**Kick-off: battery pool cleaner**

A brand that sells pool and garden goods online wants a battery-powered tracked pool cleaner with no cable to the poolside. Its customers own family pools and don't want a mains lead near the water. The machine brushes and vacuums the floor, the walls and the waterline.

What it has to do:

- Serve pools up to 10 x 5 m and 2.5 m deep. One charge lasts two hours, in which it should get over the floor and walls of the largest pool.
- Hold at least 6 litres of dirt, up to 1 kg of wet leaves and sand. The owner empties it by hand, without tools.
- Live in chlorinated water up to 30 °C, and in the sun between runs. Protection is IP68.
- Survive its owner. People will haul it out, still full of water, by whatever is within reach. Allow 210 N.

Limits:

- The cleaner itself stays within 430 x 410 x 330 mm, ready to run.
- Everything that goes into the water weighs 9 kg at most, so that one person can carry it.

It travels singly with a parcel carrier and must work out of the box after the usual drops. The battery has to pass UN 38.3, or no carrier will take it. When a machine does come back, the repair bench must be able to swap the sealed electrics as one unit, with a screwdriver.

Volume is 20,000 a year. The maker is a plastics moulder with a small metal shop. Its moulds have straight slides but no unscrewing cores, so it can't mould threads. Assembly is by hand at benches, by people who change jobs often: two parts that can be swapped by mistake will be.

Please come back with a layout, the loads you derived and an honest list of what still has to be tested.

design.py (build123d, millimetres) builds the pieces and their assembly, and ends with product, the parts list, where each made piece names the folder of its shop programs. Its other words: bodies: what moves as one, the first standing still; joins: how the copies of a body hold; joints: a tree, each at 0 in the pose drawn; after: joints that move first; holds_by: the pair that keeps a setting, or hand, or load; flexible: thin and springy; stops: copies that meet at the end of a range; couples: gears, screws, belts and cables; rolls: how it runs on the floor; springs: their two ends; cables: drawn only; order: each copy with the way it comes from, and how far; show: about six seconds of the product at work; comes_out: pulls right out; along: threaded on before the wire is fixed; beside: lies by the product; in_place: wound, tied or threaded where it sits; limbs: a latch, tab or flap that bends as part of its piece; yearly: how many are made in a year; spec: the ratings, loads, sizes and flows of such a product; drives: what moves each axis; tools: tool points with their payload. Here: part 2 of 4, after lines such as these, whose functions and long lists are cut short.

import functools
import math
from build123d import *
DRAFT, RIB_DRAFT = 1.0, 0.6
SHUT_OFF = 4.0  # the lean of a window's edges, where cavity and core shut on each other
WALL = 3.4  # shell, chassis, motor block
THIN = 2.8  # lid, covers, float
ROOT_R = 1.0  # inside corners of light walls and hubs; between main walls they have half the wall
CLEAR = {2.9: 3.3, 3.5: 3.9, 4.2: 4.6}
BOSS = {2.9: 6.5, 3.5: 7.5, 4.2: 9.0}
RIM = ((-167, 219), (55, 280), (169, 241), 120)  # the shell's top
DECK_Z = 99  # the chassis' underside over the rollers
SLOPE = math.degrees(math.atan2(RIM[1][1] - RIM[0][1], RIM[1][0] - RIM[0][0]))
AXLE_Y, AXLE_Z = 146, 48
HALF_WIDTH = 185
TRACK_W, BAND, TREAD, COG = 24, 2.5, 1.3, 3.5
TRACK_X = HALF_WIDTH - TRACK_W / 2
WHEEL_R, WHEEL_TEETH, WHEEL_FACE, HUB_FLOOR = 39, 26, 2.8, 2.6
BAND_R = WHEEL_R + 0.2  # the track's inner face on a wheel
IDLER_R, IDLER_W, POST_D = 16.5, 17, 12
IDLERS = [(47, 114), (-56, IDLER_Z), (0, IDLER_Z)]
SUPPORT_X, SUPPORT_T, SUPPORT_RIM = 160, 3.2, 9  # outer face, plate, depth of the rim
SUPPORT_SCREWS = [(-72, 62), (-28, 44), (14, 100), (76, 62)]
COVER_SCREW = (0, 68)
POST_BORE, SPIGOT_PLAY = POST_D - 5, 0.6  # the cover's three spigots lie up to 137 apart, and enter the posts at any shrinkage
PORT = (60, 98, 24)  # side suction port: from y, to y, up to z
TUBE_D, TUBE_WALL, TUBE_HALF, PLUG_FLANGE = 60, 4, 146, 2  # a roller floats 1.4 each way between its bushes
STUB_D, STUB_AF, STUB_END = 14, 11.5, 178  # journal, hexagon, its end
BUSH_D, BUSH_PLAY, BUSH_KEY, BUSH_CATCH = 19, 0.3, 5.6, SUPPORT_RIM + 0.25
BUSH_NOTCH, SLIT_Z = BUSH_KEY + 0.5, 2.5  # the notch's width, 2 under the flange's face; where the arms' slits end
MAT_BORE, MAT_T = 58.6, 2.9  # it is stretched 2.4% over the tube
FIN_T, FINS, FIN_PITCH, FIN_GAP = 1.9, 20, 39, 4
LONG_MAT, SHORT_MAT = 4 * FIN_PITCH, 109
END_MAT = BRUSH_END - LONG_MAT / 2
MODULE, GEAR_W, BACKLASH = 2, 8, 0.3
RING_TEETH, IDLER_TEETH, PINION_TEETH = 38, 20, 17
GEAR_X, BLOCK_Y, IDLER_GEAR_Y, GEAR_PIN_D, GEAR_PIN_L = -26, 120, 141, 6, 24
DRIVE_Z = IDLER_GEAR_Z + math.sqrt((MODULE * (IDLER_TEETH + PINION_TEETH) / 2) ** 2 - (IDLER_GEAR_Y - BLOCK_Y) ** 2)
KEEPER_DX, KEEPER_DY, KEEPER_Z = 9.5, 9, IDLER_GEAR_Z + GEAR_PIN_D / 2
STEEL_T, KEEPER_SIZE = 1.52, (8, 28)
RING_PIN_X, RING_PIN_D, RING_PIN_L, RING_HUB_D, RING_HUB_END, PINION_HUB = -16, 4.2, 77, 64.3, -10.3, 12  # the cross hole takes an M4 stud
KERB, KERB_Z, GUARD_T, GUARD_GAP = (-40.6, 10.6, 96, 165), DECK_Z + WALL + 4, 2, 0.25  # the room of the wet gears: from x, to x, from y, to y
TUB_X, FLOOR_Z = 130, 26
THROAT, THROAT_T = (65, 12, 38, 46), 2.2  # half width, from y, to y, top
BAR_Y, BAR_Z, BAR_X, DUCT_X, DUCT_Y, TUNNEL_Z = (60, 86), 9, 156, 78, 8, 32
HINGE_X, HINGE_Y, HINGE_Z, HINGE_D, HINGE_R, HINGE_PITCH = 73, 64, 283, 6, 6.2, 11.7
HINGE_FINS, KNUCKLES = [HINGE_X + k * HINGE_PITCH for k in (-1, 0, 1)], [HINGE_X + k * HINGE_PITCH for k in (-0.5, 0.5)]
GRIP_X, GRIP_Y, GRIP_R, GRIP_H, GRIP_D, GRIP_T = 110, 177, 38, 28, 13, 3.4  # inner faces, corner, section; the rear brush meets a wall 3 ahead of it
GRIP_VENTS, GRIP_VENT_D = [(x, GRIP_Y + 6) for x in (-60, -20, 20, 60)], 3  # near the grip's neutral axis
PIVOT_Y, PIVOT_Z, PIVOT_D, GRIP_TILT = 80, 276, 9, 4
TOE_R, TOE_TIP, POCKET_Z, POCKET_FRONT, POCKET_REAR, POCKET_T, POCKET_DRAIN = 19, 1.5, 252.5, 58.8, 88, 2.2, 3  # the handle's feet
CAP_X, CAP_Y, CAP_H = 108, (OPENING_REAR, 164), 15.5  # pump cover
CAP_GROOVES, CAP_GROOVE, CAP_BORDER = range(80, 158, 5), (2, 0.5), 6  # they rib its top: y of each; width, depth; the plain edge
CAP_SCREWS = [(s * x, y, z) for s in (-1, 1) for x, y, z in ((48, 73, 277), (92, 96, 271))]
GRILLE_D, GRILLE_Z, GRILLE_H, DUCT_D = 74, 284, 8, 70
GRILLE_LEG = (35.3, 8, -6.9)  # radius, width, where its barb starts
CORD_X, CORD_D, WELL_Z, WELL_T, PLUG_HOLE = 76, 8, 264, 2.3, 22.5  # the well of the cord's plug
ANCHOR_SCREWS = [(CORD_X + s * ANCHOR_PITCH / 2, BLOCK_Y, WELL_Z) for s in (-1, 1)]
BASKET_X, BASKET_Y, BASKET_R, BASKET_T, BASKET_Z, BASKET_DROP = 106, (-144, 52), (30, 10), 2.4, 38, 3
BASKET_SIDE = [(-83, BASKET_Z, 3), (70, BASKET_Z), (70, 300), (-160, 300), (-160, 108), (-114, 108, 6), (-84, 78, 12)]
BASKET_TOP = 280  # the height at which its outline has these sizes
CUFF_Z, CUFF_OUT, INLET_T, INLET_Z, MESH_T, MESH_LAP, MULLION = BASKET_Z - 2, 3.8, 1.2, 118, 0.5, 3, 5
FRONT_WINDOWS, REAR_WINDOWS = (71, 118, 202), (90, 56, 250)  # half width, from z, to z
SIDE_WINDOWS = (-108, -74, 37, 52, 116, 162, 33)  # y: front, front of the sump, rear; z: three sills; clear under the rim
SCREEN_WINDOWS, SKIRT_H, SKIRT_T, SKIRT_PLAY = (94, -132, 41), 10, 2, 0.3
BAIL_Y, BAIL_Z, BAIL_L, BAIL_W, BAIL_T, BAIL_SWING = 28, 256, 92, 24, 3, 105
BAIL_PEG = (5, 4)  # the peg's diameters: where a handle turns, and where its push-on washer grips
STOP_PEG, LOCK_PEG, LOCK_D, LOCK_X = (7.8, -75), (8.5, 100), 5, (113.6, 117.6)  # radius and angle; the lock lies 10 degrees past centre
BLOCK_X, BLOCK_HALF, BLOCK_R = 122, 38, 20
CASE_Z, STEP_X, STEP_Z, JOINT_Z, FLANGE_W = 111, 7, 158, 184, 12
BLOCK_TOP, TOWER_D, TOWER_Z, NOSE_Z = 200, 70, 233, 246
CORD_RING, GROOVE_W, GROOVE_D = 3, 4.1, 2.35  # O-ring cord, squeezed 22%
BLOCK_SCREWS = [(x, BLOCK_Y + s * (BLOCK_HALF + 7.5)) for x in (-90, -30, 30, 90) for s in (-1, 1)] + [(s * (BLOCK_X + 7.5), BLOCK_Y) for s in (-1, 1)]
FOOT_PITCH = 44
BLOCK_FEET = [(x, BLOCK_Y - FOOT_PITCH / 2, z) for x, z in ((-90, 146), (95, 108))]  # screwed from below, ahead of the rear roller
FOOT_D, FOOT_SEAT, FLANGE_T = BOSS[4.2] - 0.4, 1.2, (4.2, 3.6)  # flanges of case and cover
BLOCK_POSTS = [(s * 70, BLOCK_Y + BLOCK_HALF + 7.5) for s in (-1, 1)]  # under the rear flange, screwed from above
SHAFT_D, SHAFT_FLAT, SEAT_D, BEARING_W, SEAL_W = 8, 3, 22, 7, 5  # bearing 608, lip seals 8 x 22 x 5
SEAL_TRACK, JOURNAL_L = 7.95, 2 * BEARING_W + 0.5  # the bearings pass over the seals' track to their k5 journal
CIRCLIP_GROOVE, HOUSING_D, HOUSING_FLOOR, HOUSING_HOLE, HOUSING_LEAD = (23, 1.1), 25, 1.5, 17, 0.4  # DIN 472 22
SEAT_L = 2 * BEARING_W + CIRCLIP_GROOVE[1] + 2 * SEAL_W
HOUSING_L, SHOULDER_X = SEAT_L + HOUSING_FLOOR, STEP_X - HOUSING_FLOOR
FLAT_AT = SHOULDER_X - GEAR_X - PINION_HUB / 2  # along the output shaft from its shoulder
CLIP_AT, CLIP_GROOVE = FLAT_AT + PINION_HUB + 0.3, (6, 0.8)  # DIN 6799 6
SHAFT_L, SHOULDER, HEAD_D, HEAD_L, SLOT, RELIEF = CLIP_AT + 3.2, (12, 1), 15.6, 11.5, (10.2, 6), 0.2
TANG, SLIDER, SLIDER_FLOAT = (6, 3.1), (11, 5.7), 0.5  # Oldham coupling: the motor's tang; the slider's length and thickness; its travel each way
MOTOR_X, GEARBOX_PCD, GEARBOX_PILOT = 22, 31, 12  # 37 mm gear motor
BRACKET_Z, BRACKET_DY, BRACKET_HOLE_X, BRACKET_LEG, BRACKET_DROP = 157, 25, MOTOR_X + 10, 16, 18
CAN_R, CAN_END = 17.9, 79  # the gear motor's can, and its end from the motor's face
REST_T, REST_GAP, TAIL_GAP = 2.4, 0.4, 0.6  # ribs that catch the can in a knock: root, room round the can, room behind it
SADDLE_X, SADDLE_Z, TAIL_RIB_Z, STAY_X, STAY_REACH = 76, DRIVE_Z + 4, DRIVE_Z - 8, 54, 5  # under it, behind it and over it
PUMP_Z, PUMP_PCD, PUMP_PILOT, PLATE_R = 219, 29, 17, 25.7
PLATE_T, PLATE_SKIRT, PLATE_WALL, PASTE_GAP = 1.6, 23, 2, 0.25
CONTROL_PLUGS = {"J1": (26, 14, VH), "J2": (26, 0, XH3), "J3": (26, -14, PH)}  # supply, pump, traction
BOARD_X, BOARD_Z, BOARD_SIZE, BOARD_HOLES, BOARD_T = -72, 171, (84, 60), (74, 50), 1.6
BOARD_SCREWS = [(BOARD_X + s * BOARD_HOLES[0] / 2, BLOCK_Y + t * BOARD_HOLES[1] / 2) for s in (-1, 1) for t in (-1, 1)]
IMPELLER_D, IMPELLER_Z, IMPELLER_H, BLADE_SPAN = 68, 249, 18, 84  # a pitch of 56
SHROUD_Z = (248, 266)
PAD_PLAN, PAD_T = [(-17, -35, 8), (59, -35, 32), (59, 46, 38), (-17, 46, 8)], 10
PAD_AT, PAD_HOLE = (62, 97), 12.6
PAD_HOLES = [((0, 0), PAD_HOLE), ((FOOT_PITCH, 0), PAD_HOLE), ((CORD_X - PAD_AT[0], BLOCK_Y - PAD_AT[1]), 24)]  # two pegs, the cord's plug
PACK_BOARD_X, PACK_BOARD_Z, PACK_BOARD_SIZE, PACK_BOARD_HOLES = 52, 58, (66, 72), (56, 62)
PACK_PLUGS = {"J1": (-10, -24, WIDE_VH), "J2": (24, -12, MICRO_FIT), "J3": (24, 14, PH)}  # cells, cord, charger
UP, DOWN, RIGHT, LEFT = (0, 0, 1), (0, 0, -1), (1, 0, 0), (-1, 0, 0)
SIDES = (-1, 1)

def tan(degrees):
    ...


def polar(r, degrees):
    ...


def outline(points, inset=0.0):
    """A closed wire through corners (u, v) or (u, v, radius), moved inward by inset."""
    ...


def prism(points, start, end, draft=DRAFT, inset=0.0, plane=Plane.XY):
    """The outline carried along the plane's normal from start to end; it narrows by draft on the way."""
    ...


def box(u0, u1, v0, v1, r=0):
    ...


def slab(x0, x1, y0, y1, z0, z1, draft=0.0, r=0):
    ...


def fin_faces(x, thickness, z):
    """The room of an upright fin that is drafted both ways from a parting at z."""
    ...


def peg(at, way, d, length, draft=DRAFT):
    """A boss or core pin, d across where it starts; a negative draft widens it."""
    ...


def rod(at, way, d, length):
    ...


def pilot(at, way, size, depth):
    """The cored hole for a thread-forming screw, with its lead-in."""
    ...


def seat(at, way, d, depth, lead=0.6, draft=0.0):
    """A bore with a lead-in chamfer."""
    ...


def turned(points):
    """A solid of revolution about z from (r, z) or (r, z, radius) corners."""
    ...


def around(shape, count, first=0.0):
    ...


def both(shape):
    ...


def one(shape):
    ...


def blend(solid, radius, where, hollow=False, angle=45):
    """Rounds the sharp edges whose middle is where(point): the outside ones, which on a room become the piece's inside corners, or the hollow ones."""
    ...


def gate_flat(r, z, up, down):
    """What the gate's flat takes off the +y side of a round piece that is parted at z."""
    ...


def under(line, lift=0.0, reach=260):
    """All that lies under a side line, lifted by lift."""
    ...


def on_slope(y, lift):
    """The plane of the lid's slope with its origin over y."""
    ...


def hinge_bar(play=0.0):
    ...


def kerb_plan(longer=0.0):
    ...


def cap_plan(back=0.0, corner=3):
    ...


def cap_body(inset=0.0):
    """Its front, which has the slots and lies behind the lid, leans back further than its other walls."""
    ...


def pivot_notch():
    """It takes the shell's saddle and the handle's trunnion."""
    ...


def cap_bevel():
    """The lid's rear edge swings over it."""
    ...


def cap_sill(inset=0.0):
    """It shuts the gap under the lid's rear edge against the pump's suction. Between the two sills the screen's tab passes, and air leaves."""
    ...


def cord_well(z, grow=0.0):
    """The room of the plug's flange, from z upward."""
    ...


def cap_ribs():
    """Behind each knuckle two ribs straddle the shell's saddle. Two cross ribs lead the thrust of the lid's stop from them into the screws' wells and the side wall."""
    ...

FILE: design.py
def make_pump_cover():
    ledge = GRILLE_Z - GRILLE_H
    catch = ledge + GRILLE_LEG[2] + 0.25
    duct, well = peg((0, BLOCK_Y, SHROUD_Z[1] - 4), UP, GRILLE_D + 5.2, 28, -DRAFT), cord_well(WELL_Z, WELL_T)
    room = blend(one(cap_body(THIN).cut(duct, well)), THIN / 2, lambda p: p.Z > 240)
    with BuildPart() as cap:
        add(cap_body())
        add([room, under(RIM) - rod((0, BLOCK_Y, SHROUD_Z[1] - 6), UP, GRILLE_D + 10, 20)], mode=Mode.SUBTRACT)
        # shallow ribs across its top
        width, depth = CAP_GROOVE
        skin = prism(cap_plan(), 235, 295, 0, CAP_BORDER).cut(under(RIM, CAP_H - depth), well)
        add([s for y in CAP_GROOVES for s in (skin & slab(-CAP_X, CAP_X, y - width / 2, y + width / 2, 235, 295)).solids()], mode=Mode.SUBTRACT)
        # the outlet: a duct that slips over the shroud, and a ledge for the grille
        add(peg((0, BLOCK_Y, GRILLE_Z), DOWN, GRILLE_D + 4.6, 30, -0.6) - cap_body(THIN / 2))
        add(turned([(0, 250), (DUCT_D / 2 + 3, 250), (DUCT_D / 2 + 2.8, catch), (DUCT_D / 2 + 0.8, catch), (DUCT_D / 2 + 0.7, ledge), (GRILLE_D / 2, ledge), (GRILLE_D / 2 + 0.2, 295), (0, 295)]).translate((0, BLOCK_Y, 0)), mode=Mode.SUBTRACT)
        # the lid's knuckles with their ribs, the sills under its rear edge, and the slots for its fins
        add([half for solid in (slab(HINGE_FINS[0], HINGE_FINS[2], CAP_Y[0], HINGE_Y + 9, HINGE_Z, 295, -DRAFT), cap_ribs()) for half in both(solid & cap_body(THIN / 2))])
        add(cap_bevel(), mode=Mode.SUBTRACT)
        add(both(cap_sill() - under(RIM)))
        add(both(cap_sill(THIN)), mode=Mode.SUBTRACT)
        add([half for x in HINGE_FINS for half in both(slab(x - 2.2, x + 2.2, CAP_Y[0] - 2, HINGE_Y + 8.2, HINGE_Z - 12, 295, DRAFT))] + both(hinge_bar(0.4)), mode=Mode.SUBTRACT)
        # upper halves of the handle's bearings
        add(both(pivot_notch()), mode=Mode.SUBTRACT)
        # wells for the screws and for the cord's plug
        for x, y, z in CAP_SCREWS:
            add(peg((x, y, z), UP, 11.2, 20, -DRAFT) & cap_body(THIN / 2))
            add([peg((x, y, z + THIN), UP, 7.4, 20, -DRAFT), rod((x, y, z), UP, CLEAR[3.5], THIN)], mode=Mode.SUBTRACT)
        add([cord_well(WELL_Z + THIN), rod((CORD_X, BLOCK_Y, WELL_Z), UP, PLUG_HOLE, THIN), *(rod(at, UP, CLEAR[3.5], THIN) for at in ANCHOR_SCREWS)], mode=Mode.SUBTRACT)
    return cap.part


def pry_slots(inside, bottom):
    x, width, _ = GRILLE_LEG
    half = width / 2 + 0.1 - (2 - bottom) * tan(SHUT_OFF)
    return around(slab(0, x + 5, -half, half, bottom, GRILLE_H + 3, -SHUT_OFF) & slab(x - inside, x + 9, -width, width, bottom, GRILLE_H + 3, -0.6), 3, 90)


def grille_leg():
    """A leg's section, carried across further than the leg is wide."""
    x, width, barb = GRILLE_LEG
    section = [(x - 0.4, 2), (x - 0.22, 0), (x, barb), (x + 1.05, barb), (x + 1.05, barb - 0.5), (x - 0.3, barb - 2.8), (x - 1.15, barb - 2.8), (x - 1.35, 1), (x - 1.2, 2)]
    return prism(section, -width, width, 0, plane=Plane.XZ)


def make_grille():
    """Two rings of curved vanes. Three legs snap under the duct's neck, and a screwdriver in the slot beside a leg frees it."""
    r, (x, width, barb) = GRILLE_D / 2 - 0.3, GRILLE_LEG
    with BuildPart() as grille:
        add(turned([(r - 2, 0), (r - 0.5, 0), (r + 0.01, 0.8), (r + 0.085, GRILLE_H), (r - 1.8, GRILLE_H)]))
        add(gate_flat(r + 0.085, GRILLE_H, 1, GRILLE_H + 1).rotate(Axis.Z, -90), mode=Mode.SUBTRACT)
        add(turned([(18, 1), (20, 1), (19.85, GRILLE_H + 1.5), (18.15, GRILLE_H + 1.5)]))
        add(turned([(0, GRILLE_H), (4.2, GRILLE_H), (4.4, 1), (6.4, 1), (6.2, GRILLE_H + 2), (0, GRILLE_H + 2)]))
        crown = turned([(0, 1), (r - 1, 1), (r - 1, GRILLE_H), (19, GRILLE_H + 1.4), (0, GRILLE_H + 2)])
        for count, r0, r1, sweep in ((7, 5.4, 19, 34), (14, 19, r - 0.9, 20)):
            a, b, c = (Vector(*polar(r0 + (r1 - r0) * t, sweep * t * t)) for t in (0, 0.5, 1))
            n0, n1, n2 = (Vector(-d.Y, d.X).normalized() * 0.9 for d in (b - a, c - a, c - b))
            vane = [(p.X, p.Y, k) for p, k in ((a - n0, 0), (b - n1, 14), (c - n2, 0), (c + n2, 0), (b + n1, 12.2), (a + n0, 0))]
            add(around(prism(vane, 1, GRILLE_H + 3, 0.8) & crown, count))
        add(around(slab(x - 1.4, x - 0.1, -width / 2 - 2.5, width / 2 + 2.5, 1, GRILLE_H, 0.6), 3, 90))
        add(pry_slots(0.1, barb), mode=Mode.SUBTRACT)
        add(around(grille_leg() & slab(0, 50, -width / 2, width / 2, 2, barb - 3, SHUT_OFF), 3, 90))
    return grille.part


def grip_section(upper_only=False):
    """The handle's channel, open outward: u from its inner face, v from its middle."""
    h, t = GRIP_H / 2, GRIP_T
    half = [(0.5, h, 8), (GRIP_D, h - 0.3, 1.2), (GRIP_D, h - t + 0.3, 1.2), (t + 0.4, h - t, 8 - t)]
    return [(0, 0), *half, (t, 0)] + ([] if upper_only else [(u, -v, r) for u, v, r in half[::-1]])


def make_handle():
    corner = (GRIP_X - GRIP_R, GRIP_Y - GRIP_R, PIVOT_Z)
    across = lambda y: Plane((GRIP_X, y, PIVOT_Z), x_dir=RIGHT, z_dir=(0, -1, 0))
    with BuildPart() as handle:
        leg = across(corner[1]) * Face(outline(grip_section()))
        add(both(Solid.extrude(leg, (0, PIVOT_Y - corner[1], 0))))
        add(both(Solid.revolve(leg, 90, Axis(corner, UP))))
        add(Solid.extrude(leg.rotate(Axis(corner, UP), 90), (-2 * corner[0], 0, 0)))
        add(both(Solid.revolve(across(PIVOT_Y) * Face(outline(grip_section(True))), 180, Axis((0, PIVOT_Y, PIVOT_Z), RIGHT))))
        # the toe, which clicks behind the shell's leaf and stops the raised handle, and the hollow trunnions
        toe = [(PIVOT_Y - 11.5, PIVOT_Z + 3.5), (PIVOT_Y - TOE_R - 3.5, PIVOT_Z, TOE_TIP), (PIVOT_Y - 11.5, PIVOT_Z - 3.5)]
        add(both(prism(toe, GRIP_X + 3, GRIP_X + 11, 0, plane=Plane.YZ) & fin_faces(GRIP_X + 7, 6, PIVOT_Z)))
        add(both(rod((GRIP_X + 1, PIVOT_Y, PIVOT_Z), LEFT, PIVOT_D, 8)))
        add(both(peg((GRIP_X + GRIP_T + 1, PIVOT_Y, PIVOT_Z), LEFT, 3.6, 9)), mode=Mode.SUBTRACT)
        add([rod((x, y, PIVOT_Z), UP, GRIP_VENT_D, GRIP_H) for x, y in GRIP_VENTS], mode=Mode.SUBTRACT)
    return handle.part


# ======== running gear

def pulleys(grow=0.0):
    """The track's inner line runs round these circles (y, z, r), anticlockwise from the rear wheel."""
    idlers = [(y, z, IDLER_R + COG + grow) for y, z in IDLERS]
    return [(AXLE_Y, AXLE_Z, BAND_R + grow), idlers[0], (-AXLE_Y, AXLE_Z, BAND_R + grow), *idlers[1:]]


def wraps(circles):
    """Each circle with the angles at which a taut band meets and leaves it."""
    leave = [math.degrees(math.atan2(b[1] - a[1], b[0] - a[0]) - math.acos((a[2] - b[2]) / math.hypot(b[0] - a[0], b[1] - a[1]))) for a, b in zip(circles, circles[1:] + circles[:1])]
    return [(c, leave[k - 1], leave[k - 1] + (leave[k] - leave[k - 1]) % 360) for k, c in enumerate(circles)]


def band_edges(circles):
    on = lambda c, a: Vector(c[0], c[1]) + Vector(*polar(c[2], a))
    laps = wraps(circles)
    return [e for (c, a, b), (d, m, _) in zip(laps, laps[1:] + laps[:1]) for e in (Edge.make_three_point_arc(on(c, a), on(c, (a + b) / 2), on(c, b)), Edge.make_line(on(c, b), on(d, m)))]


def band_prism(grow, start, end, draft=DRAFT, circles=pulleys):
    """The track's outline, grown by grow, carried across from x = start to end."""
    return Solid.make_loft([Plane.YZ.offset(x) * Wire(band_edges(circles(grow - abs(x - start) * tan(draft)))) for x in (start, end)], ruled=True)


@functools.cache
def track_stations():
    """The place of each of the track's cogs: x runs along the track, y points inward.
    They are spaced on the band's middle line, whose length doesn't change as it bends."""
    edges = band_edges(pulleys(BAND / 2))
    length = sum(e.length for e in edges)
    count = round(length / (2 * math.pi * (BAND_R + BAND / 2) / WHEEL_TEETH))
    places = []
    for k in range(count):
        s, i = (k + 0.15) * length / count, 0
        while s > edges[i].length:
            s, i = s - edges[i].length, i + 1
        way = edges[i] % (s / edges[i].length)
        places.append(Location(edges[i] @ (s / edges[i].length), (0, 0, math.degrees(math.atan2(way.Y, way.X)))) * Location((0, BAND / 2, 0)))
    return places


def wheel_phase(y):
    """The angle at which the wheel at y has its gaps under the track's cogs."""
    cog = max(track_stations(), key=lambda p: p.position.X * y).position
    return math.degrees(math.atan2(cog.Y - AXLE_Z, cog.X - y)) + 180 / WHEEL_TEETH


def make_track():
    outer = BAND + TREAD
    with BuildPart() as track:
        with BuildSketch():
            add(Face(Wire(band_edges(pulleys(outer))), [Wire(band_edges(pulleys()))]))
            with Locations(*track_stations()):
                Polygon((-0.7, -BAND), (-1.5, -outer - 0.3), (1.5, -outer - 0.3), (0.7, -BAND), align=None, mode=Mode.SUBTRACT)
        extrude(amount=TRACK_W / 2, both=True)
        with BuildSketch():
            with Locations(*track_stations()):
                Polygon((-2.2, -0.5), (2.2, -0.5), (1.2, COG), (-1.2, COG), align=None)
        extrude(amount=TRACK_W / 2 - WHEEL_FACE - 0.5, both=True)
    return track.part


def hexagon(af):
    return [polar(af / math.sqrt(3), a) for a in range(0, 360, 60)]


def make_wheel():
    """z = 0 is its outer face."""
    root, depth, end = WHEEL_R - COG - 0.2, HALF_WIDTH - SUPPORT_X - 1.5, HALF_WIDTH - STUB_END
    pitch = 360 / WHEEL_TEETH
    teeth = [polar(r, pitch * k + a) for k in range(WHEEL_TEETH) for r, a in ((root, -3.7), (WHEEL_R, -2.6), (WHEEL_R, 2.6), (root, 3.7))]
    with BuildPart() as wheel:
        add(turned([(0, 0), (WHEEL_R - 12, 0), (WHEEL_R, -0.8, 0.8), (WHEEL_R, -WHEEL_FACE), (0, -WHEEL_FACE)]))
        add(prism(teeth, -WHEEL_FACE, -depth, 0.6, 0.05))
        add(gate_flat(WHEEL_R, -WHEEL_FACE, WHEEL_FACE + 1, depth), mode=Mode.SUBTRACT)
        hub, ribs = peg((0, 0, -1), DOWN, STUB_AF + 6.4, depth - 2, 0.6), around(slab(6, root, -0.9, 0.9, -1, -depth + 5, 0.6), 6, 30)
        room = one(peg((0, 0, -WHEEL_FACE), DOWN, 2 * root - 3.6, depth, -0.6).cut(hub, *ribs))
        add(blend(room, ROOT_R, lambda p: p.Z > -depth + 5.5 and math.hypot(p.X, p.Y) > STUB_AF), mode=Mode.SUBTRACT)
        add(prism(hexagon(STUB_AF + 0.1), -end, -depth - 1, -0.6), mode=Mode.SUBTRACT)
        add([peg((0, 0, HUB_FLOOR - end), UP, 7, end, -DRAFT), rod((0, 0, 0), DOWN, CLEAR[3.5], end)], mode=Mode.SUBTRACT)
        # shallow flutes round the face
        add(around(rod((WHEEL_R - 17, 0, 4.1), (14, 0, -1), 8, 14), 36), mode=Mode.SUBTRACT)
    return wheel.part


def make_track_idler():
    r, bore = IDLER_R, POST_D / 2 + 0.2
    h = IDLER_W / 2
    half = [(bore + 0.4, h), (bore + 2.2, h), (bore + 2.4, 1.2, ROOT_R), (r - 2.3, 1.2, ROOT_R), (r - 2.1, h), (r - 0.15, h, 0.6)]
    with BuildPart() as idler:
        with BuildSketch(Plane.XZ):
            add(Face(outline([(bore, 0), *half, (r, 0), *[(p[0], -p[1], *p[2:]) for p in half[::-1]]])))
        revolve(axis=Axis.Z)
    return idler.part


def support_circles(grow):
    return [(y, z, r + grow) for y, z, r in pulleys()[:3]]


def port_plan():
    return [(PORT[0] - 4, -5), (PORT[1] + 8, -5), (PORT[1] - 2, PORT[2], 2), (PORT[0] + 3, PORT[2], 2)]


def make_right_support():
    inner, rim, out = SUPPORT_X - SUPPORT_T, SUPPORT_X - SUPPORT_RIM, HALF_WIDTH - THIN
    port = box(BAR_Y[0] - 1, PORT[1], -5, FLOOR_Z + WALL + 0.6, 2)
    with BuildPart() as support:
        add(band_prism(BAND + TREAD, SUPPORT_X, rim, circles=support_circles))
        add(band_prism(BAND + TREAD - THIN, inner, rim - 1, -DRAFT, support_circles), mode=Mode.SUBTRACT)
        # stiffening ribs, and the housings of the roller bushes with two keys each
        add([prism(box(y - 0.9, y + 0.9, 6.5, z), inner + 1, rim + 1, plane=Plane.YZ) for y, z in ((-100, 99), (-48, 112), (28, 129), (104, 108))])
        add(prism(box(-AXLE_Y, AXLE_Y, 51.1, 52.9), inner + 1, rim + 1, plane=Plane.YZ))
        for s in SIDES:
            add(peg((inner + 1, s * AXLE_Y, AXLE_Z), LEFT, BUSH_D + 6, inner + 1 - rim))
            add(seat((rim, s * AXLE_Y, AXLE_Z), RIGHT, BUSH_D, SUPPORT_RIM, draft=0.6), mode=Mode.SUBTRACT)
            add([prism(box(s * AXLE_Y - BUSH_KEY / 2, s * AXLE_Y + BUSH_KEY / 2, AXLE_Z + t * (BUSH_D / 2 + 0.8), AXLE_Z + t * (BUSH_D / 2 + 2.5)), rim + 1, rim - 1.3, plane=Plane.YZ) for t in SIDES])
        add(prism(port, SUPPORT_X + 1, rim - 1, -DRAFT, plane=Plane.YZ), mode=Mode.SUBTRACT)
        # hollow posts for the idlers, and the boss for the cover
        for y, z in IDLERS:
            add([peg((SUPPORT_X, y, z), RIGHT, POST_D, out - SUPPORT_X, 0.5), peg((SUPPORT_X, y, z), RIGHT, POST_D + 4, TRACK_X - IDLER_W / 2 - 0.3 - SUPPORT_X)])
            add(peg((out, y, z), LEFT, POST_BORE, out - rim, 0.5), mode=Mode.SUBTRACT)
        add(peg((SUPPORT_X, *COVER_SCREW), RIGHT, BOSS[2.9] + 0.6, out - 2.6 - SUPPORT_X))
        add(pilot((out - 2.6, *COVER_SCREW), LEFT, 2.9, out - 2.6 - SUPPORT_X), mode=Mode.SUBTRACT)
        # cups that take the chassis' bosses
        for y, z in SUPPORT_SCREWS:
            add(peg((inner + 1, y, z), LEFT, BOSS[4.2] + 4, 4))
            add([seat((inner - 3, y, z), RIGHT, BOSS[4.2], 3), rod((inner, y, z), RIGHT, CLEAR[4.2], SUPPORT_T)], mode=Mode.SUBTRACT)
    return support.part


def make_left_support():
    with BuildPart() as support:
        add(make_right_support().mirror(Plane.YZ))
    return support.part


def make_right_cover():
    face, back = HALF_WIDTH, HALF_WIDTH - THIN
    with BuildPart() as cover:
        add(band_prism(-0.8, back, face, 8) & slab(0, 200, -AXLE_Y + 20, AXLE_Y - 20, 0, 200))
        # the wall on which the track's upper runs slide
        rail = band_prism(-COG - 0.8, back + 1, SUPPORT_X) - band_prism(-COG - 3, back + 1, SUPPORT_X, -0.5)
        add([rail & prism(box(y0, y1, 70, 200), back + 1, SUPPORT_X, plane=Plane.YZ) for y0, y1 in ((-116, IDLERS[0][0] - 24), (IDLERS[0][0] + 22, 122))])
        add([peg((face + 1, s * AXLE_Y, AXLE_Z), LEFT, 2 * WHEEL_R + 2.4, 30, -DRAFT) for s in SIDES], mode=Mode.SUBTRACT)
        add(prism(port_plan(), back - 1, face + 1, 0, plane=Plane.YZ), mode=Mode.SUBTRACT)
        for y, z in IDLERS:
            add(Plane.YZ.offset(face) * Pos(y, z) * turned([(12.5, 0.1), (14.5, -0.8), (15.5, -0.8), (16.5, 0.1)]), mode=Mode.SUBTRACT)
            add(peg((back, y, z), LEFT, POST_BORE - SPIGOT_PLAY, 5, 2) - peg((back - 5, y, z), RIGHT, POST_BORE - SPIGOT_PLAY - 3.1, 5))
        add(peg((back + 1, *COVER_SCREW), LEFT, 10.4, 3.6))
        add([peg((face - 2.7, *COVER_SCREW), RIGHT, 6, 3, -DRAFT), rod((face, *COVER_SCREW), LEFT, CLEAR[2.9], 6)], mode=Mode.SUBTRACT)
    return cover.part


def make_left_cover():
    with BuildPart() as cover:
        add(make_right_cover().mirror(Plane.YZ))
    return cover.part


def make_straight_brush(length):
    r = MAT_BORE / 2 + MAT_T
    with BuildPart() as brush:
        with BuildSketch():
            Circle(r)
            Circle(MAT_BORE / 2, mode=Mode.SUBTRACT)
        extrude(amount=length)
        fin = [(r - 0.5, -FIN_T * 0.65), (AXLE_Z, -FIN_T * 0.4), (AXLE_Z, FIN_T * 0.4), (r - 0.5, FIN_T * 0.65)]
        count = round(length / FIN_PITCH)
        for row in (0, 1):
            cuts = sorted({0, length, *(length * (k + row / 2) / count for k in range(count))})
            for z0, z1 in zip(cuts, cuts[1:]):
                add(around(prism(fin, z0 + FIN_GAP / 2 * (z0 > 0), z1 - FIN_GAP / 2 * (z1 < length), 0), FINS // 2, row * 360 / FINS))
    return brush.part


def make_long_brush():
    return make_straight_brush(LONG_MAT)


def make_short_brush():
    return make_straight_brush(SHORT_MAT)


def make_end_brush():
    return make_straight_brush(END_MAT)


def make_front_tube():
    with BuildPart() as tube:
        with BuildSketch():
            Circle(TUBE_D / 2)
            Circle(TUBE_D / 2 - TUBE_WALL, mode=Mode.SUBTRACT)
        extrude(amount=TUBE_HALF, both=True)
    return tube.part


def make_rear_tube():
    with BuildPart() as tube:
        add(make_front_tube())
        add(rod((-TUBE_D, 0, RING_PIN_X), RIGHT, RING_PIN_D, 2 * TUBE_D), mode=Mode.SUBTRACT)
    return tube.part


def make_end_plug():
    """z = 0 is the tube's end. Its holes let the roller flood."""
    bore, journal, end = TUBE_D / 2 - TUBE_WALL, SUPPORT_X + 0.8 - TUBE_HALF, STUB_END - TUBE_HALF
    with BuildPart() as plug:
        with BuildSketch(Plane.XZ):
            Polygon((4.4, 0), (bore - 2.4, 0), (bore - 2.1, -12), (bore - 0.7, -12), (bore - 0.22, -11.2), (bore - 0.03, 0), (TUBE_D / 2, 0), (TUBE_D / 2, PLUG_FLANGE),
                    (STUB_D / 2, PLUG_FLANGE), (STUB_D / 2 - 0.11, journal - 0.3), (STUB_D / 2 - 0.3, journal), (0, journal), (0, journal - 3), (4.2, journal - 3), align=None)
        revolve(axis=Axis.Z)
        add(prism(hexagon(STUB_AF), journal, end, 0.6) & turned([(0, 0), (9, 0), (9, end - 3.6), (STUB_AF / 2 - 0.7, end), (0, end)]))
        add(around(slab(5.5, bore - 1, -0.8, 0.8, 0.5, -8, DRAFT), 6, 30))
        with PolarLocations(18, 6):
            Hole(4.5)
        add(pilot((0, 0, end), DOWN, 3.5, end), mode=Mode.SUBTRACT)
    return plug.part


def bush_notches():
    half = BUSH_NOTCH / 2
    return around(slab(-half, half, 0, BUSH_D, -2, BUSH_CATCH, SHUT_OFF) & slab(-5, 5, BUSH_D / 2 - 0.6, BUSH_D + 2, -2, BUSH_CATCH, 0.6), 2)


def bush_slits():
    """The arms between them taper with the notches."""
    arm = BUSH_NOTCH / 2 - (SLIT_Z + 2) * tan(SHUT_OFF)
    return both(slab(arm, arm + 1, -20, 20, SLIT_Z, BUSH_CATCH + 3, -SHUT_OFF))


def make_bush():
    """Runs in water; z = 0 is the underside of its flange. Two barbed arms hold it in the support, two notches on its keys."""
    r, out, end = (STUB_D + BUSH_PLAY) / 2, BUSH_D / 2 - 0.03, BUSH_CATCH + 1.2
    with BuildPart() as bush:
        with BuildSketch(Plane.XZ):
            Polygon((r + 0.6, -1.6), (out + 3, -1.6), (out + 3, 0), (out, 0), (out - 0.1, end - 0.6), (out - 0.5, end), (r - 0.05, end), (r + 0.05, -1), align=None)
        revolve(axis=Axis.Z)
        barb = turned([(out - 1, BUSH_CATCH), (out + 0.5, BUSH_CATCH), (out + 0.5, BUSH_CATCH + 0.3), (out - 0.3, end), (out - 1, end)])
        add((barb & slab(-BUSH_KEY / 2, BUSH_KEY / 2, -20, 20, 0, end + 1)).solids())
        add(bush_slits(), mode=Mode.SUBTRACT)
        add(bush_notches(), mode=Mode.SUBTRACT)
    return bush.part


# ======== final drive

def gear_face(teeth):
    """Involute teeth of 20 degrees, the first on the x axis."""
    r = MODULE * teeth / 2
    base, root, tip = r * math.cos(math.radians(20)), r - 1.25 * MODULE, r + MODULE
    involute = lambda q: math.degrees(math.tan(a := math.acos(base / q)) - a)
    half = lambda q: math.degrees((math.pi * MODULE - BACKLASH) / 4 / r) + involute(r) - involute(q)
    start = max(base, root + 0.6)
    edges = []
    for k in range(teeth):
        a = 360 * k / teeth
        up, down = ([polar(q, a + s * half(q)) for q in (start, (start + tip) / 2, tip)] for s in SIDES)
        feet = [polar(root, a + turn + s * (half(start) + math.degrees(0.25 / root))) for turn, s in ((0, -1), (0, 1), (360 / teeth, -1))]
        edges += [Edge.make_line(feet[0], up[0]), Edge.make_three_point_arc(*up), Edge.make_line(up[2], down[2]), Edge.make_three_point_arc(*down[::-1]), Edge.make_line(down[0], feet[1]), Edge.make_line(feet[1], feet[2])]
    return Face(Wire(edges))


def web_grooves(r0, r1):
    """They leave a web in the middle of a gear."""
    return [turned([(r0 + 0.1, s * 1.2), (r1 - 0.1, s * 1.2), (r1, s * GEAR_W), (r0, s * GEAR_W)]) for s in SIDES]


def flatted(play, start, end, flats=1, draft=0.0):
    """A shaft with one flat or two, larger by play where it starts."""
    flat = SHAFT_FLAT + play / 2
    return peg((0, 0, start), (0, 0, end - start), SHAFT_D + play, abs(end - start), draft) & slab(-flat if flats == 2 else -9, flat, -9, 9, start, end, draft)

def make_ring_gear():
    bore, pin = TUBE_D / 2 + 0.1, RING_PIN_X - GEAR_X
    with BuildPart() as gear:
        with BuildSketch():
            add(gear_face(RING_TEETH))
        extrude(amount=GEAR_W / 2, both=True)
        add(web_grooves(bore + 2.1, MODULE * (RING_TEETH - 2.5) / 2 - 1.9), mode=Mode.SUBTRACT)
        add(peg((0, 0, GEAR_W / 2), UP, RING_HUB_D, RING_HUB_END - GEAR_X - GEAR_W / 2, 0.6))
        add([peg((0, 0, -GEAR_W / 2), UP, 2 * bore, 22, -0.6), rod((-TUBE_D, 0, pin), RIGHT, RING_PIN_D, 2 * TUBE_D)], mode=Mode.SUBTRACT)
    return gear.part


def make_idler_gear():
    with BuildPart() as gear:
        with BuildSketch():
            add(gear_face(IDLER_TEETH))
        extrude(amount=GEAR_W / 2, both=True)
        add(web_grooves(5.6, MODULE * (IDLER_TEETH - 2.5) / 2 - 2.2), mode=Mode.SUBTRACT)
        Cylinder(5, GEAR_W + 2.6)
        add(seat((0, 0, GEAR_W / 2 + 1.3), DOWN, GEAR_PIN_D + 0.25, GEAR_W + 3, 0.4), mode=Mode.SUBTRACT)
    return gear.part


def make_pinion():
    with BuildPart() as gear:
        with BuildSketch():
            add(gear_face(PINION_TEETH))
        extrude(amount=GEAR_W / 2, both=True)
        add(web_grooves(6.6, MODULE * (PINION_TEETH - 2.5) / 2 - 2.2), mode=Mode.SUBTRACT)
        Cylinder(6.3, PINION_HUB)
        add([flatted(0.12, -PINION_HUB, PINION_HUB, 2), peg((0, 0, PINION_HUB / 2 + 0.1), DOWN, SHAFT_D + 1.3, 0.8, 45)], mode=Mode.SUBTRACT)
    return gear.part


def make_output_shaft():
    """z = 0 is the shoulder that bears on the bearing; the slot in its head takes the coupling's slider. Journal and seal track are ground."""
    r, track, head, (groove, width), (collar, step) = SHAFT_D / 2, SEAL_TRACK / 2, HEAD_D / 2, CLIP_GROOVE, SHOULDER
    with BuildPart() as shaft:
        with BuildSketch(Plane.XZ):
            Polygon((0, -SHAFT_L), (track - 0.6, -SHAFT_L), (track, 0.6 - SHAFT_L), (track, -CLIP_AT - width), (groove / 2, -CLIP_AT - width), (groove / 2, -CLIP_AT), (track, -CLIP_AT),
                    (track, -JOURNAL_L), (r, 0.3 - JOURNAL_L), (r, -width), (r - RELIEF, -width), (r - RELIEF, 0), (collar / 2, 0), (collar / 2, step), (head, step),
                    (head, HEAD_L - 0.5), (head - 0.5, HEAD_L), (0, HEAD_L), align=None)
        revolve(axis=Axis.Z)
        add([*both(slab(SHAFT_FLAT, 9, -9, 9, -SHAFT_L - 1, -FLAT_AT)), slab(-SLOT[0] / 2, SLOT[0] / 2, -9, 9, HEAD_L - SLOT[1], HEAD_L + 1)], mode=Mode.SUBTRACT)
    return shaft.part


def slider_plans():
    """The slider's outline, and its slot."""
    half, (length, thick) = SLOT[0] / 2 - 0.05, TANG
    return box(-half, half, -SLIDER[0] / 2, SLIDER[0] / 2, 1), box(-length / 2 - SLIDER_FLOAT, length / 2 + SLIDER_FLOAT, -thick / 2 - 0.05, thick / 2 + 0.05, 0.5)


def make_coupling_slider():
    """Greased. It slides one way in the output shaft's head, and the motor's tang the other way in it, so the two shafts may lie 0.5 apart."""
    outside, slot = slider_plans()
    with BuildPart() as slider:
        with BuildSketch():
            add(Face(outline(outside)))
            add(Face(outline(slot)), mode=Mode.SUBTRACT)
        extrude(amount=SLIDER[1])
    return slider.part


def make_shaft_housing():
    """z = 0 is its mouth. One H7 bore takes two bearings 608 between its shoulder and a circlip, and both lip seals."""
    r, out, lead, (groove, width) = SEAT_D / 2, HOUSING_D / 2, HOUSING_LEAD, CIRCLIP_GROOVE
    with BuildPart() as housing:
        with BuildSketch(Plane.XZ):
            Polygon((r + lead, 0), (out, 0), (out, lead - HOUSING_L), (out - lead, -HOUSING_L), (HOUSING_HOLE / 2, -HOUSING_L), (HOUSING_HOLE / 2, -SEAT_L), (r, -SEAT_L),
                    (r, -2 * SEAL_W - width), (groove / 2, -2 * SEAL_W - width), (groove / 2, -2 * SEAL_W), (r, -2 * SEAL_W), (r, -1), align=None)
        revolve(axis=Axis.Z)
    return housing.part


def guard_body(inset=0.0):
    grow = GUARD_T + GUARD_GAP
    rear = KERB[3] + grow
    side = [(80, 90), (rear + 31, 90), (rear - 12, 133), (rear - 12.6, 170), (80, 170)]
    return prism(kerb_plan(), DECK_Z + WALL - inset, 165, inset=inset - grow) & prism(side, -60, 60, 0, inset, Plane.YZ)


def make_gear_guard():
    """It shuts the wet gears and their slot off from the pump's suction, so that grit is not drawn through them.
    Its foot stands round the chassis' kerb, and the motor block shuts it in from above; the gaps leave a quarter of the slot's area."""
    with BuildPart() as guard:
        add(guard_body())
        add([blend(guard_body(GUARD_T), ROOT_R, lambda p: p.Y > KERB[3] - 20 and DECK_Z + WALL < p.Z < STEP_Z), case_envelope(-GUARD_GAP)], mode=Mode.SUBTRACT)
    return guard.part


def make_keeper():
    with BuildPart() as keeper:
        with BuildSketch():
            RectangleRounded(*KEEPER_SIZE, 2)
            with Locations(*[(0, s * KEEPER_DY) for s in SIDES]):
                Circle(CLEAR[2.9] / 2, mode=Mode.SUBTRACT)
        extrude(amount=STEEL_T)
    return keeper.part


# ======== motor block

def block_plan():
    return box(-BLOCK_X, BLOCK_X, BLOCK_Y - BLOCK_HALF, BLOCK_Y + BLOCK_HALF, BLOCK_R)


def ring_groove(plan, z):
    """Face-seal groove for a 3 mm O-ring, round the outside of the wall of that outline."""
    return prism(plan, z - GROOVE_D, z + 1, 0, 0.5 - GROOVE_W) - prism(plan, z - GROOVE_D, z + 1, 0, 0.5)


def post(x, y, floor, top, size):
    """A tall screw boss in a dry room, and the two pins that core it: one from outside, and the pilot."""
    waist = top - 4.6 * size
    solid = turned([(0, floor - 1), (4.7 + (waist - floor) * tan(0.6), floor - 1), (4.7, waist - 2), (BOSS[size] / 2 + 0.2, waist), (BOSS[size] / 2, top), (0, top)]).translate((x, y, 0))
    return solid, [peg((x, y, waist - 3), DOWN, 5, waist + 2 - floor, -0.6), pilot((x, y, top), DOWN, size, top - waist)]


def case_envelope(inset=0.0):
    tub = prism(block_plan(), JOINT_Z + inset, CASE_Z + inset, inset=inset)
    step = [(STEP_X + inset + 1.2, 90), (STEP_X + inset, STEP_Z + inset, 2 + inset), (-140, STEP_Z + inset + 1.5), (-140, 90)]
    return tub - prism(step, 0, -200, 0, plane=Plane.XZ)


def case_body(inset=0.0):
    return blend(case_envelope(inset), 1.5 * WALL - inset, lambda p: p.Z < JOINT_Z - 1)


def motor_rests():
    """A saddle round the gear motor's can and a rib behind it. They stand clear, so that the bracket alone aligns the motor."""
    half, r, foot = REST_T / 2, CAN_R + REST_GAP, CASE_Z + WALL / 2
    flare = r + (SADDLE_Z + 1 - DRIVE_Z) * tan(SHUT_OFF)
    mouth = prism([(BLOCK_Y - r, DRIVE_Z), (BLOCK_Y + r, DRIVE_Z), (BLOCK_Y + flare, SADDLE_Z + 1), (BLOCK_Y - flare, SADDLE_Z + 1)], MOTOR_X, BLOCK_X, 0, plane=Plane.YZ)
    saddle = slab(SADDLE_X - half, SADDLE_X + half, BLOCK_Y - BLOCK_HALF, BLOCK_Y + BLOCK_HALF, foot, SADDLE_Z, RIB_DRAFT).cut(mouth, rod((MOTOR_X, BLOCK_Y, DRIVE_Z), RIGHT, 2 * r, CAN_END))
    tail = slab(MOTOR_X + CAN_END + TAIL_GAP - (TAIL_RIB_Z - foot) * tan(RIB_DRAFT), BLOCK_X, BLOCK_Y - half, BLOCK_Y + half, foot, TAIL_RIB_Z, RIB_DRAFT)
    return [one(rib & case_body(WALL / 2)) for rib in (saddle, tail)]


def make_block_case():
    floor, mouth = CASE_Z + WALL, (STEP_X - HOUSING_L, BLOCK_Y, DRIVE_Z)
    with BuildPart() as case:
        add(blend(case_body().fuse(prism(block_plan(), JOINT_Z, JOINT_Z - FLANGE_T[0], inset=-FLANGE_W)), WALL / 2, lambda p: p.Z > BOARD_Z, hollow=True))
        add([peg((x, y, JOINT_Z - 4), DOWN, BOSS[3.5] + 0.3, 9.5) for x, y in BLOCK_SCREWS])
        add(peg(mouth, RIGHT, HOUSING_D + 5.4, HOUSING_L + 1.5, -DRAFT))
        add([case_body(WALL), ring_groove(block_plan(), JOINT_Z)], mode=Mode.SUBTRACT)
        add([pilot((x, y, JOINT_Z), DOWN, 3.5, 15) for x, y in BLOCK_SCREWS] + [peg((x, y, JOINT_Z - 5), UP, CLEAR[4.2], 6, -0.6) for x, y in BLOCK_POSTS], mode=Mode.SUBTRACT)
        # the seat in which the shaft housing is bonded with epoxy; the water presses it on the shoulder
        add([peg(mouth, RIGHT, HOUSING_D + 0.4, 12, 0.6), seat(mouth, RIGHT, HOUSING_D + 0.15, HOUSING_L), rod(mouth, RIGHT, HOUSING_HOLE, HOUSING_L + WALL + 2)], mode=Mode.SUBTRACT)
        # rests for the gear motor, blind feet, posts for the motor bracket, bosses for the board
        add(motor_rests())
        add([peg(at, UP, FOOT_D, 15 if at[2] > CASE_Z else 4, -DRAFT) for at in BLOCK_FEET] + [peg((x, y, CASE_Z + 1), UP, BOSS[4.2], 12) for x, y, z in BLOCK_FEET if z < CASE_Z])
        add([pilot(at, UP, 4.2, 13.6) for at in BLOCK_FEET], mode=Mode.SUBTRACT)
        for s in SIDES:
            solid, pins = post(BRACKET_HOLE_X, BLOCK_Y + s * BRACKET_DY, floor, BRACKET_Z, 3.5)
            add(solid)
            add(pins, mode=Mode.SUBTRACT)
        add([peg((x, y, BOARD_Z), DOWN, BOSS[2.9], BOARD_Z - STEP_Z - 2.5, -DRAFT) for x, y in BOARD_SCREWS])
        add([pilot((x, y, BOARD_Z), DOWN, 2.9, 8.6) for x, y in BOARD_SCREWS], mode=Mode.SUBTRACT)
    return case.part


def cover_body(inset=0.0):
    dome = prism(block_plan(), JOINT_Z - inset, BLOCK_TOP - inset, inset=inset)
    dome = dome.fillet(1.5 * WALL - inset, dome.faces().sort_by(Axis.Z)[-1].edges())
    return dome.fuse(peg((0, BLOCK_Y, TOWER_Z - inset), DOWN, TOWER_D - 2 * inset, TOWER_Z - BLOCK_TOP + 4, -DRAFT))


def tower_places(first):
    return [(x, BLOCK_Y + y) for x, y in (polar(PLATE_R, first + 120 * k) for k in range(3))]


def cross_plan(reach):
    arm = [(reach, -REST_T / 2, 0), (reach, REST_T / 2, 0), (REST_T / 2, REST_T / 2, 0.6)]
    return [(x * c - y * s, x * s + y * c, r) for c, s in ((1, 0), (0, 1), (-1, 0), (0, -1)) for x, y, r in arm]


def make_block_cover():
    ceiling, plate, mouth = TOWER_Z - WALL, PUMP_Z + PLATE_T, (0, BLOCK_Y, NOSE_Z)
    with BuildPart() as cover:
        nose = peg((0, BLOCK_Y, ceiling + 1), UP, SEAT_D + 6.2, NOSE_Z - ceiling - 1)
        add(blend(cover_body().fuse(nose, prism(block_plan(), JOINT_Z, JOINT_Z + FLANGE_T[1], inset=-FLANGE_W)), WALL / 2, lambda p: p.Z > JOINT_Z, hollow=True))
        add([blend(cover_body(WALL), WALL / 2, lambda p: p.Z > PUMP_Z), *(rod((x, y, JOINT_Z), UP, CLEAR[3.5], 4) for x, y in BLOCK_SCREWS), *(peg((x, y, JOINT_Z), UP, CLEAR[4.2], 4, -0.6) for x, y in BLOCK_POSTS)], mode=Mode.SUBTRACT)
        # the nose: two lip seals on a shoulder, and under them the bore that centres the pump motor's pilot
        add(peg((0, BLOCK_Y, plate + 0.1), UP, PUMP_PILOT + 3.4, ceiling + 1 - plate, -0.6))
        add([peg(mouth, DOWN, SEAT_D + 0.1, 2 * SEAL_W, 0.6), peg((0, BLOCK_Y, NOSE_Z + 0.1), DOWN, SEAT_D + 1.6, 0.9, 45), rod(mouth, DOWN, SHAFT_D + 4, 20),
             peg((0, BLOCK_Y, plate), UP, PUMP_PILOT + 0.2, NOSE_Z - 2 * SEAL_W - THIN - plate, 0.6)], mode=Mode.SUBTRACT)
        # blind bosses: three for the motor plate from below, three for the shroud from above
        add([peg((x, y, plate), UP, BOSS[2.9], ceiling + 1 - plate, -DRAFT) for x, y in tower_places(90)] + [peg((x, y, ceiling + 1), DOWN, BOSS[2.9] + 0.3, 8) for x, y in tower_places(30)])
        add([pilot((x, y, plate), UP, 2.9, 9.6) for x, y in tower_places(90)] + [pilot((x, y, TOWER_Z), DOWN, 2.9, 8) for x, y in tower_places(30)], mode=Mode.SUBTRACT)
        add(peg((CORD_X, BLOCK_Y, BLOCK_TOP - WALL), UP, 16.2, WALL, -0.6), mode=Mode.SUBTRACT)  # panel socket M16, whose gasket lies on the flat top
        # crossed blades for the trim floats
        cross = prism(cross_plan(PAD_HOLE / 2 + 0.6), BLOCK_TOP - 1, NOSE_Z - 2, 0.55)
        add([cross.translate((s * (PAD_AT[0] + dx), PAD_AT[1], 0)) for s in SIDES for dx in (0, FOOT_PITCH)])
        # the stay that keeps the gear motor in its saddle
        add(prism(cross_plan(STAY_REACH), BLOCK_TOP - WALL / 2, DRIVE_Z + CAN_R + REST_GAP, RIB_DRAFT).translate((STAY_X, BLOCK_Y, 0)))
    return cover.part


def make_trim_float():
    """Closed-cell foam; each takes 0.45 N off the robot's weight in water."""
    with BuildPart() as pad:
        with BuildSketch():
            add(Face(outline(PAD_PLAN)))
            for at, d in PAD_HOLES:
                with Locations(at):
                    Circle(d / 2, mode=Mode.SUBTRACT)
        extrude(amount=PAD_T)
    return pad.part


def shroud_windows():
    return around(prism([polar(4, 60), polar(90, 12), polar(90, 108)], SHROUD_Z[0] - TOWER_Z, -1, -3), 3)


def make_shroud():
    """A ring round the impeller on three legs; z = 0 is the top of the block's tower."""
    r, z1 = DUCT_D / 2, SHROUD_Z[1] - TOWER_Z
    with BuildPart() as shroud:
        add(turned([(r - 0.3, 0), (r + 2.8, 0), (r + 2.4, z1 - 0.6), (r + 1.9, z1), (r + 0.1, z1)]))
        add(shroud_windows(), mode=Mode.SUBTRACT)
        add(around(prism(box(PLATE_R - 5, r + 1.6, -5, 5, 2), 0, THIN, 0), 3))
        with PolarLocations(PLATE_R, 3):
            Hole(CLEAR[2.9] / 2)
    return shroud.part


def blade_solid(below, above, r0, r1):
    """A stretch of helix: from below to above the blade's middle surface, between two radii."""
    rows = []
    for k in range(5):
        z, turn = 2.5 + (IMPELLER_H - 5) * k / 4, -BLADE_SPAN * k / 4
        rows.append(Wire.make_polygon([(*polar(r, turn), z + h) for r, h in ((r0, below), (r1, below), (r1, above), (r0, above))]))
    return Solid.make_loft(rows)


def under_blade(r):
    """What lies under a blade out to r, with a leaning step past each end."""
    steps = [prism([(0, 0), (s * (1 + z * tan(SHUT_OFF)), 0), (s, z), (0, z)], 6.5, r, 0, plane=Plane.YZ).rotate(Axis.Z, turn) for s, z, turn in ((1, 2.5, 0), (-1, IMPELLER_H - 2.5, -BLADE_SPAN))]
    return one(blade_solid(-IMPELLER_H, 0, 6.5, r).fuse(*steps))


def make_impeller():
    with BuildPart() as impeller:
        add(peg((0, 0, 0), UP, 15, IMPELLER_H + 2, 0.8))
        add(around(blade_solid(-1.2, 1.2, 6, IMPELLER_D / 2), 3))
        add(around(under_blade(12) & peg((0, 0, 0), UP, 15.1, IMPELLER_H, -0.6), 3))  # under the blades the hub is drafted the other way
        add([flatted(0.1, IMPELLER_H - 1, -1, draft=-0.6), peg((0, 0, -0.1), UP, SHAFT_D + 1.2, 0.7, 45), rod((0, 0, 0), UP, 4.4, 20)], mode=Mode.SUBTRACT)
    return impeller.part


def make_motor_bracket():
    """z = 0 lies against the gear motor's face, x runs across, y points up from its axis."""
    half, top, r = BRACKET_DY + 6, BRACKET_Z - DRIVE_Z, STEEL_T
    side = [(-BRACKET_DROP, 0), (top, 0, r), (top, BRACKET_LEG), (top + STEEL_T, BRACKET_LEG), (top + STEEL_T, -STEEL_T, r + STEEL_T), (-BRACKET_DROP, -STEEL_T)]
    with BuildPart() as bracket:
        with BuildSketch(Plane.YZ):
            add(Face(outline(side)))
        extrude(amount=half, both=True)
        add([rod((0, 0, 1), DOWN, GEARBOX_PILOT + 0.2, 4), *around(rod((GEARBOX_PCD / 2, 0, 1), DOWN, 3.4, 4), 4, 45)], mode=Mode.SUBTRACT)
        add([rod((s * BRACKET_DY, top - 1, BRACKET_HOLE_X - MOTOR_X), (0, 1, 0), CLEAR[3.5], 4) for s in SIDES], mode=Mode.SUBTRACT)
    return bracket.part


def make_pump_plate():
    """z = 0 lies on the pump motor's face. Thermal paste there and round the skirt leads the motor's heat into the tower's wall, which the pump's inflow washes."""
    r = lambda z: TOWER_D / 2 - WALL - PASTE_GAP + (TOWER_Z - WALL - PUMP_Z - z) * tan(DRAFT)
    hole, inside = PUMP_PILOT / 2 + 0.1, r(0) - PLATE_WALL
    with BuildPart() as plate:
        with BuildSketch(Plane.XZ):
            add(Face(outline([(hole, PLATE_T), (hole + 0.1, 0), (inside, 0, 0.8), (inside + PLATE_SKIRT * tan(2), -PLATE_SKIRT), (r(-PLATE_SKIRT), -PLATE_SKIRT), (r(PLATE_T), PLATE_T, 2)])))
        revolve(axis=Axis.Z)
        add(around(peg((PUMP_PCD / 2, 0, PLATE_T), DOWN, 4.4, PLATE_T, -5), 2) + around(peg((PLATE_R, 0, PLATE_T), DOWN, CLEAR[2.9] - 0.1, PLATE_T, -5), 3, 90), mode=Mode.SUBTRACT)
    return plate.part


def make_board(size, holes, plugs):
    with BuildPart() as board:
        with BuildSketch():
            RectangleRounded(*size, 3)
            with GridLocations(*holes, 2, 2):
                Circle(1.6, mode=Mode.SUBTRACT)
            for x, y, (pins, pitch, hole, _, _) in plugs.values():
                with Locations((x, y)), GridLocations(1, pitch, 1, pins):
                    Circle(hole / 2, mode=Mode.SUBTRACT)
        extrude(amount=BOARD_T)
    return board.part


def make_control_board():
    return make_board(BOARD_SIZE, BOARD_HOLES, CONTROL_PLUGS)


def make_pack_board():
    return make_board(PACK_BOARD_SIZE, PACK_BOARD_HOLES, PACK_PLUGS)


# ======== basket

def basket_plan():
    (y0, y1), (r0, r1) = BASKET_Y, BASKET_R
    return [(-BASKET_X, y0, r0), (BASKET_X, y0, r0), (BASKET_X, y1, r1), (-BASKET_X, y1, r1)]


def basket_rim(y):
    return on_slope(y, -BASKET_DROP).origin.Z


def over_basket(low, high):
    """A layer that lies parallel to the basket's rim."""
    return prism(box(-150, 150, -200, 100), low, high, 0, plane=on_slope(0, -BASKET_DROP))


def basket_body(inset=0.0):
    return prism(basket_plan(), BASKET_TOP, 30, inset=inset) & prism(BASKET_SIDE, -120, 120, 0, inset, Plane.YZ)


def spans(start, end, count):
    """Windows from start to end with mullions between them."""
    step = (end - start + MULLION) / count
    return [(start + k * step, start + (k + 1) * step - MULLION) for k in range(count)]


def throat_plan():
    return box(-THROAT[0], THROAT[0], *THROAT[1:3], 4)


def make_basket():
    front, sump, rear, z0, z1, z2, clear = SIDE_WINDOWS
    with BuildPart() as basket:
        add(basket_body() - over_basket(0, 100))
        add(basket_body(BASKET_T), mode=Mode.SUBTRACT)
        # the hole that takes the inlet's cuff
        add(prism(throat_plan(), CUFF_Z, BASKET_Z + BASKET_T + 1, inset=-CUFF_OUT - 0.03), mode=Mode.SUBTRACT)
        # windows
        for (half, low, high), y, rows in ((FRONT_WINDOWS, BASKET_Y[0], 2), (REAR_WINDOWS, BASKET_Y[1], 3)):
            add([prism(box(*u, *v, 2), -y - 8, -y + 8, 0, plane=Plane.XZ) for u in spans(-half, half, 4) for v in spans(low, high, rows)], mode=Mode.SUBTRACT)
        panes = [box(*u, z0, z1 - MULLION, 2) for u in spans(sump, rear, 2)] + [box(*u, z1, z2 - MULLION, 2) for u in spans(front, rear, 2)]
        panes += [[(a, z2, 2), (b, z2, 2), (b, basket_rim(b) - clear, 2), (a, basket_rim(a) - clear, 2)] for a, b in spans(front, rear, 2)]
        add([w for pane in panes for w in both(prism(pane, BASKET_X - 9, BASKET_X + 1, 0, plane=Plane.YZ))], mode=Mode.SUBTRACT)
        # barbs for the screen's tabs
        for y, s in zip(BASKET_Y, SIDES):
            z = basket_rim(y) - 11
            wall = y - s * (BASKET_TOP - z) * tan(DRAFT)
            add(prism([(wall - s, z), (wall + s * 1.1, z), (wall + s * 1.1, z + 0.6), (wall - s, z + 5)], -6, 6, 0, plane=Plane.YZ))
        # pivots and stop pegs of the handles
        dy, dz = polar(STOP_PEG[0], SLOPE + STOP_PEG[1])
        add(both(rod((BASKET_X - 1.5, BAIL_Y, BAIL_Z), RIGHT, BAIL_PEG[0], BAIL_T + 2.1)) + both(rod((BASKET_X - 1.5, BAIL_Y + dy, BAIL_Z + dz), RIGHT, 3, BAIL_T + 1.5)))
        add(both(rod((BASKET_X + BAIL_T, BAIL_Y, BAIL_Z), RIGHT, BAIL_PEG[1], 3)))
    return basket.part


def screen_tab(y, s):
    """The y of a tab's inner face, and the height of the rim there."""
    z = basket_rim(y)
    return y - s * ((BASKET_TOP - z + 11) * tan(DRAFT) - 0.45), z


def screen_skirt(inset, draft):
    """It follows the inside of the basket's wall, less inset, from the sloping rim down."""
    along, corners = 1 / math.cos(math.radians(SLOPE)), []
    for x, y, r in basket_plan():
        wall = BASKET_T + SKIRT_PLAY + inset + (BASKET_TOP - basket_rim(y)) * tan(DRAFT)
        corners.append((x - math.copysign(wall, x), (y - math.copysign(wall, y)) * along, r - wall + 1))
    rim = on_slope(0, -BASKET_DROP)
    return Solid.make_loft([(rim * outline(corners, -z * tan(draft))).translate((0, 0, z)) for z in (1, -SKIRT_H)], ruled=True)


def make_screen():
    half, y0, y1 = SCREEN_WINDOWS
    with BuildPart() as screen:
        add(prism(basket_plan(), 200, 290, 0, 0.2) & over_basket(0, THIN))
        pane = [(-half, y0, 20), (half, y0, 20), (half, y1, 3), (-half, y1, 3)]
        add([slab(*u, *v, 200, 290) & prism(pane, 200, 290, 0) for u in spans(-half, half, 4) for v in spans(y0, y1, 2)], mode=Mode.SUBTRACT)
        # a skirt that stiffens it and closes the joint, and two tabs that snap over the barbs
        add(screen_skirt(0, DRAFT) - screen_skirt(SKIRT_T, -DRAFT))
        for y, s in zip(BASKET_Y, SIDES):
            wall, z = screen_tab(y, s)
            add(slab(-12, 12, wall - s * 0.2, wall + s * 1.9, z + 5, z - 20, 0.6) - over_basket(THIN, 20))
            add(slab(-11.5, 11.5, wall - s * 3, wall + s, z - 3, z + 5) & over_basket(0, THIN))
            add(slab(-6.6, 6.6, wall - s, wall + s * 3, z - 11.1, z - 5), mode=Mode.SUBTRACT)
    return screen.part


def mesh_outlines():
    """The four cuts of filter cloth, each in the plane of its wall."""
    front, sump, rear, z0, z1, z2, clear = SIDE_WINDOWS
    half, y0, y1 = SCREEN_WINDOWS
    lap, along = MESH_LAP, 1 / math.cos(math.radians(SLOPE))
    upright = lambda half, low, high: box(-half - lap, half + lap, low - lap, high + lap, 2)
    side = [(sump - lap, z0 - lap, 2), (rear + lap, z0 - lap, 2), (rear + lap, basket_rim(rear) - clear + lap, 2), (front - lap, basket_rim(front) - clear + lap, 2), (front - lap, z1 - lap, 2), (sump - lap, z1 - lap, 2)]
    top = [(-half - lap, y0 * along - lap, 22), (half + lap, y0 * along - lap, 22), (half + lap, y1 * along + lap, 4), (-half - lap, y1 * along + lap, 4)]
    return {"front": upright(*FRONT_WINDOWS), "rear": upright(*REAR_WINDOWS), "side": side, "top": top}


def make_mesh(which):
    with BuildPart() as mesh:
        with BuildSketch():
            add(Face(outline(mesh_outlines()[which])))
        extrude(amount=MESH_T, dir=UP)
    return mesh.part


def make_front_mesh():
    return make_mesh("front")


def make_rear_mesh():
    return make_mesh("rear")


def make_side_mesh():
    return make_mesh("side")


def make_top_mesh():
    return make_mesh("top")


def inlet_body(inset=0.0):
    half, y0, y1, top = THROAT
    middle, rise = (y0 + y1) / 2, top + 3 - CUFF_Z
    rows = [(CUFF_Z - inset, outline(throat_plan(), inset - CUFF_OUT)), (CUFF_Z + rise, outline(throat_plan(), inset - CUFF_OUT + rise * tan(DRAFT))),
            (INLET_Z + inset, outline(box(-half, half, middle - 2.2, middle + 2.2, 2), inset))]
    return Solid.make_loft([wire.translate((0, 0, z)) for z, wire in rows], ruled=True)


def make_inlet():
    """A duckbill: suction spreads its lips, and water that runs back presses them shut.
    Its cuff is buttoned into the basket's floor between a flange and a bead, and slips over the chassis' throat."""
    floor = BASKET_Z + BASKET_T
    with BuildPart() as inlet:
        add(inlet_body())
        add([prism(throat_plan(), CUFF_Z, BASKET_Z, inset=-CUFF_OUT - 2.6), prism(throat_plan(), floor, floor + 3, 20, -CUFF_OUT - 0.7)])
        add([inlet_body(INLET_T), prism(throat_plan(), CUFF_Z - 0.1, CUFF_Z + 1.4, 45, -CUFF_OUT)], mode=Mode.SUBTRACT)
    return inlet.part
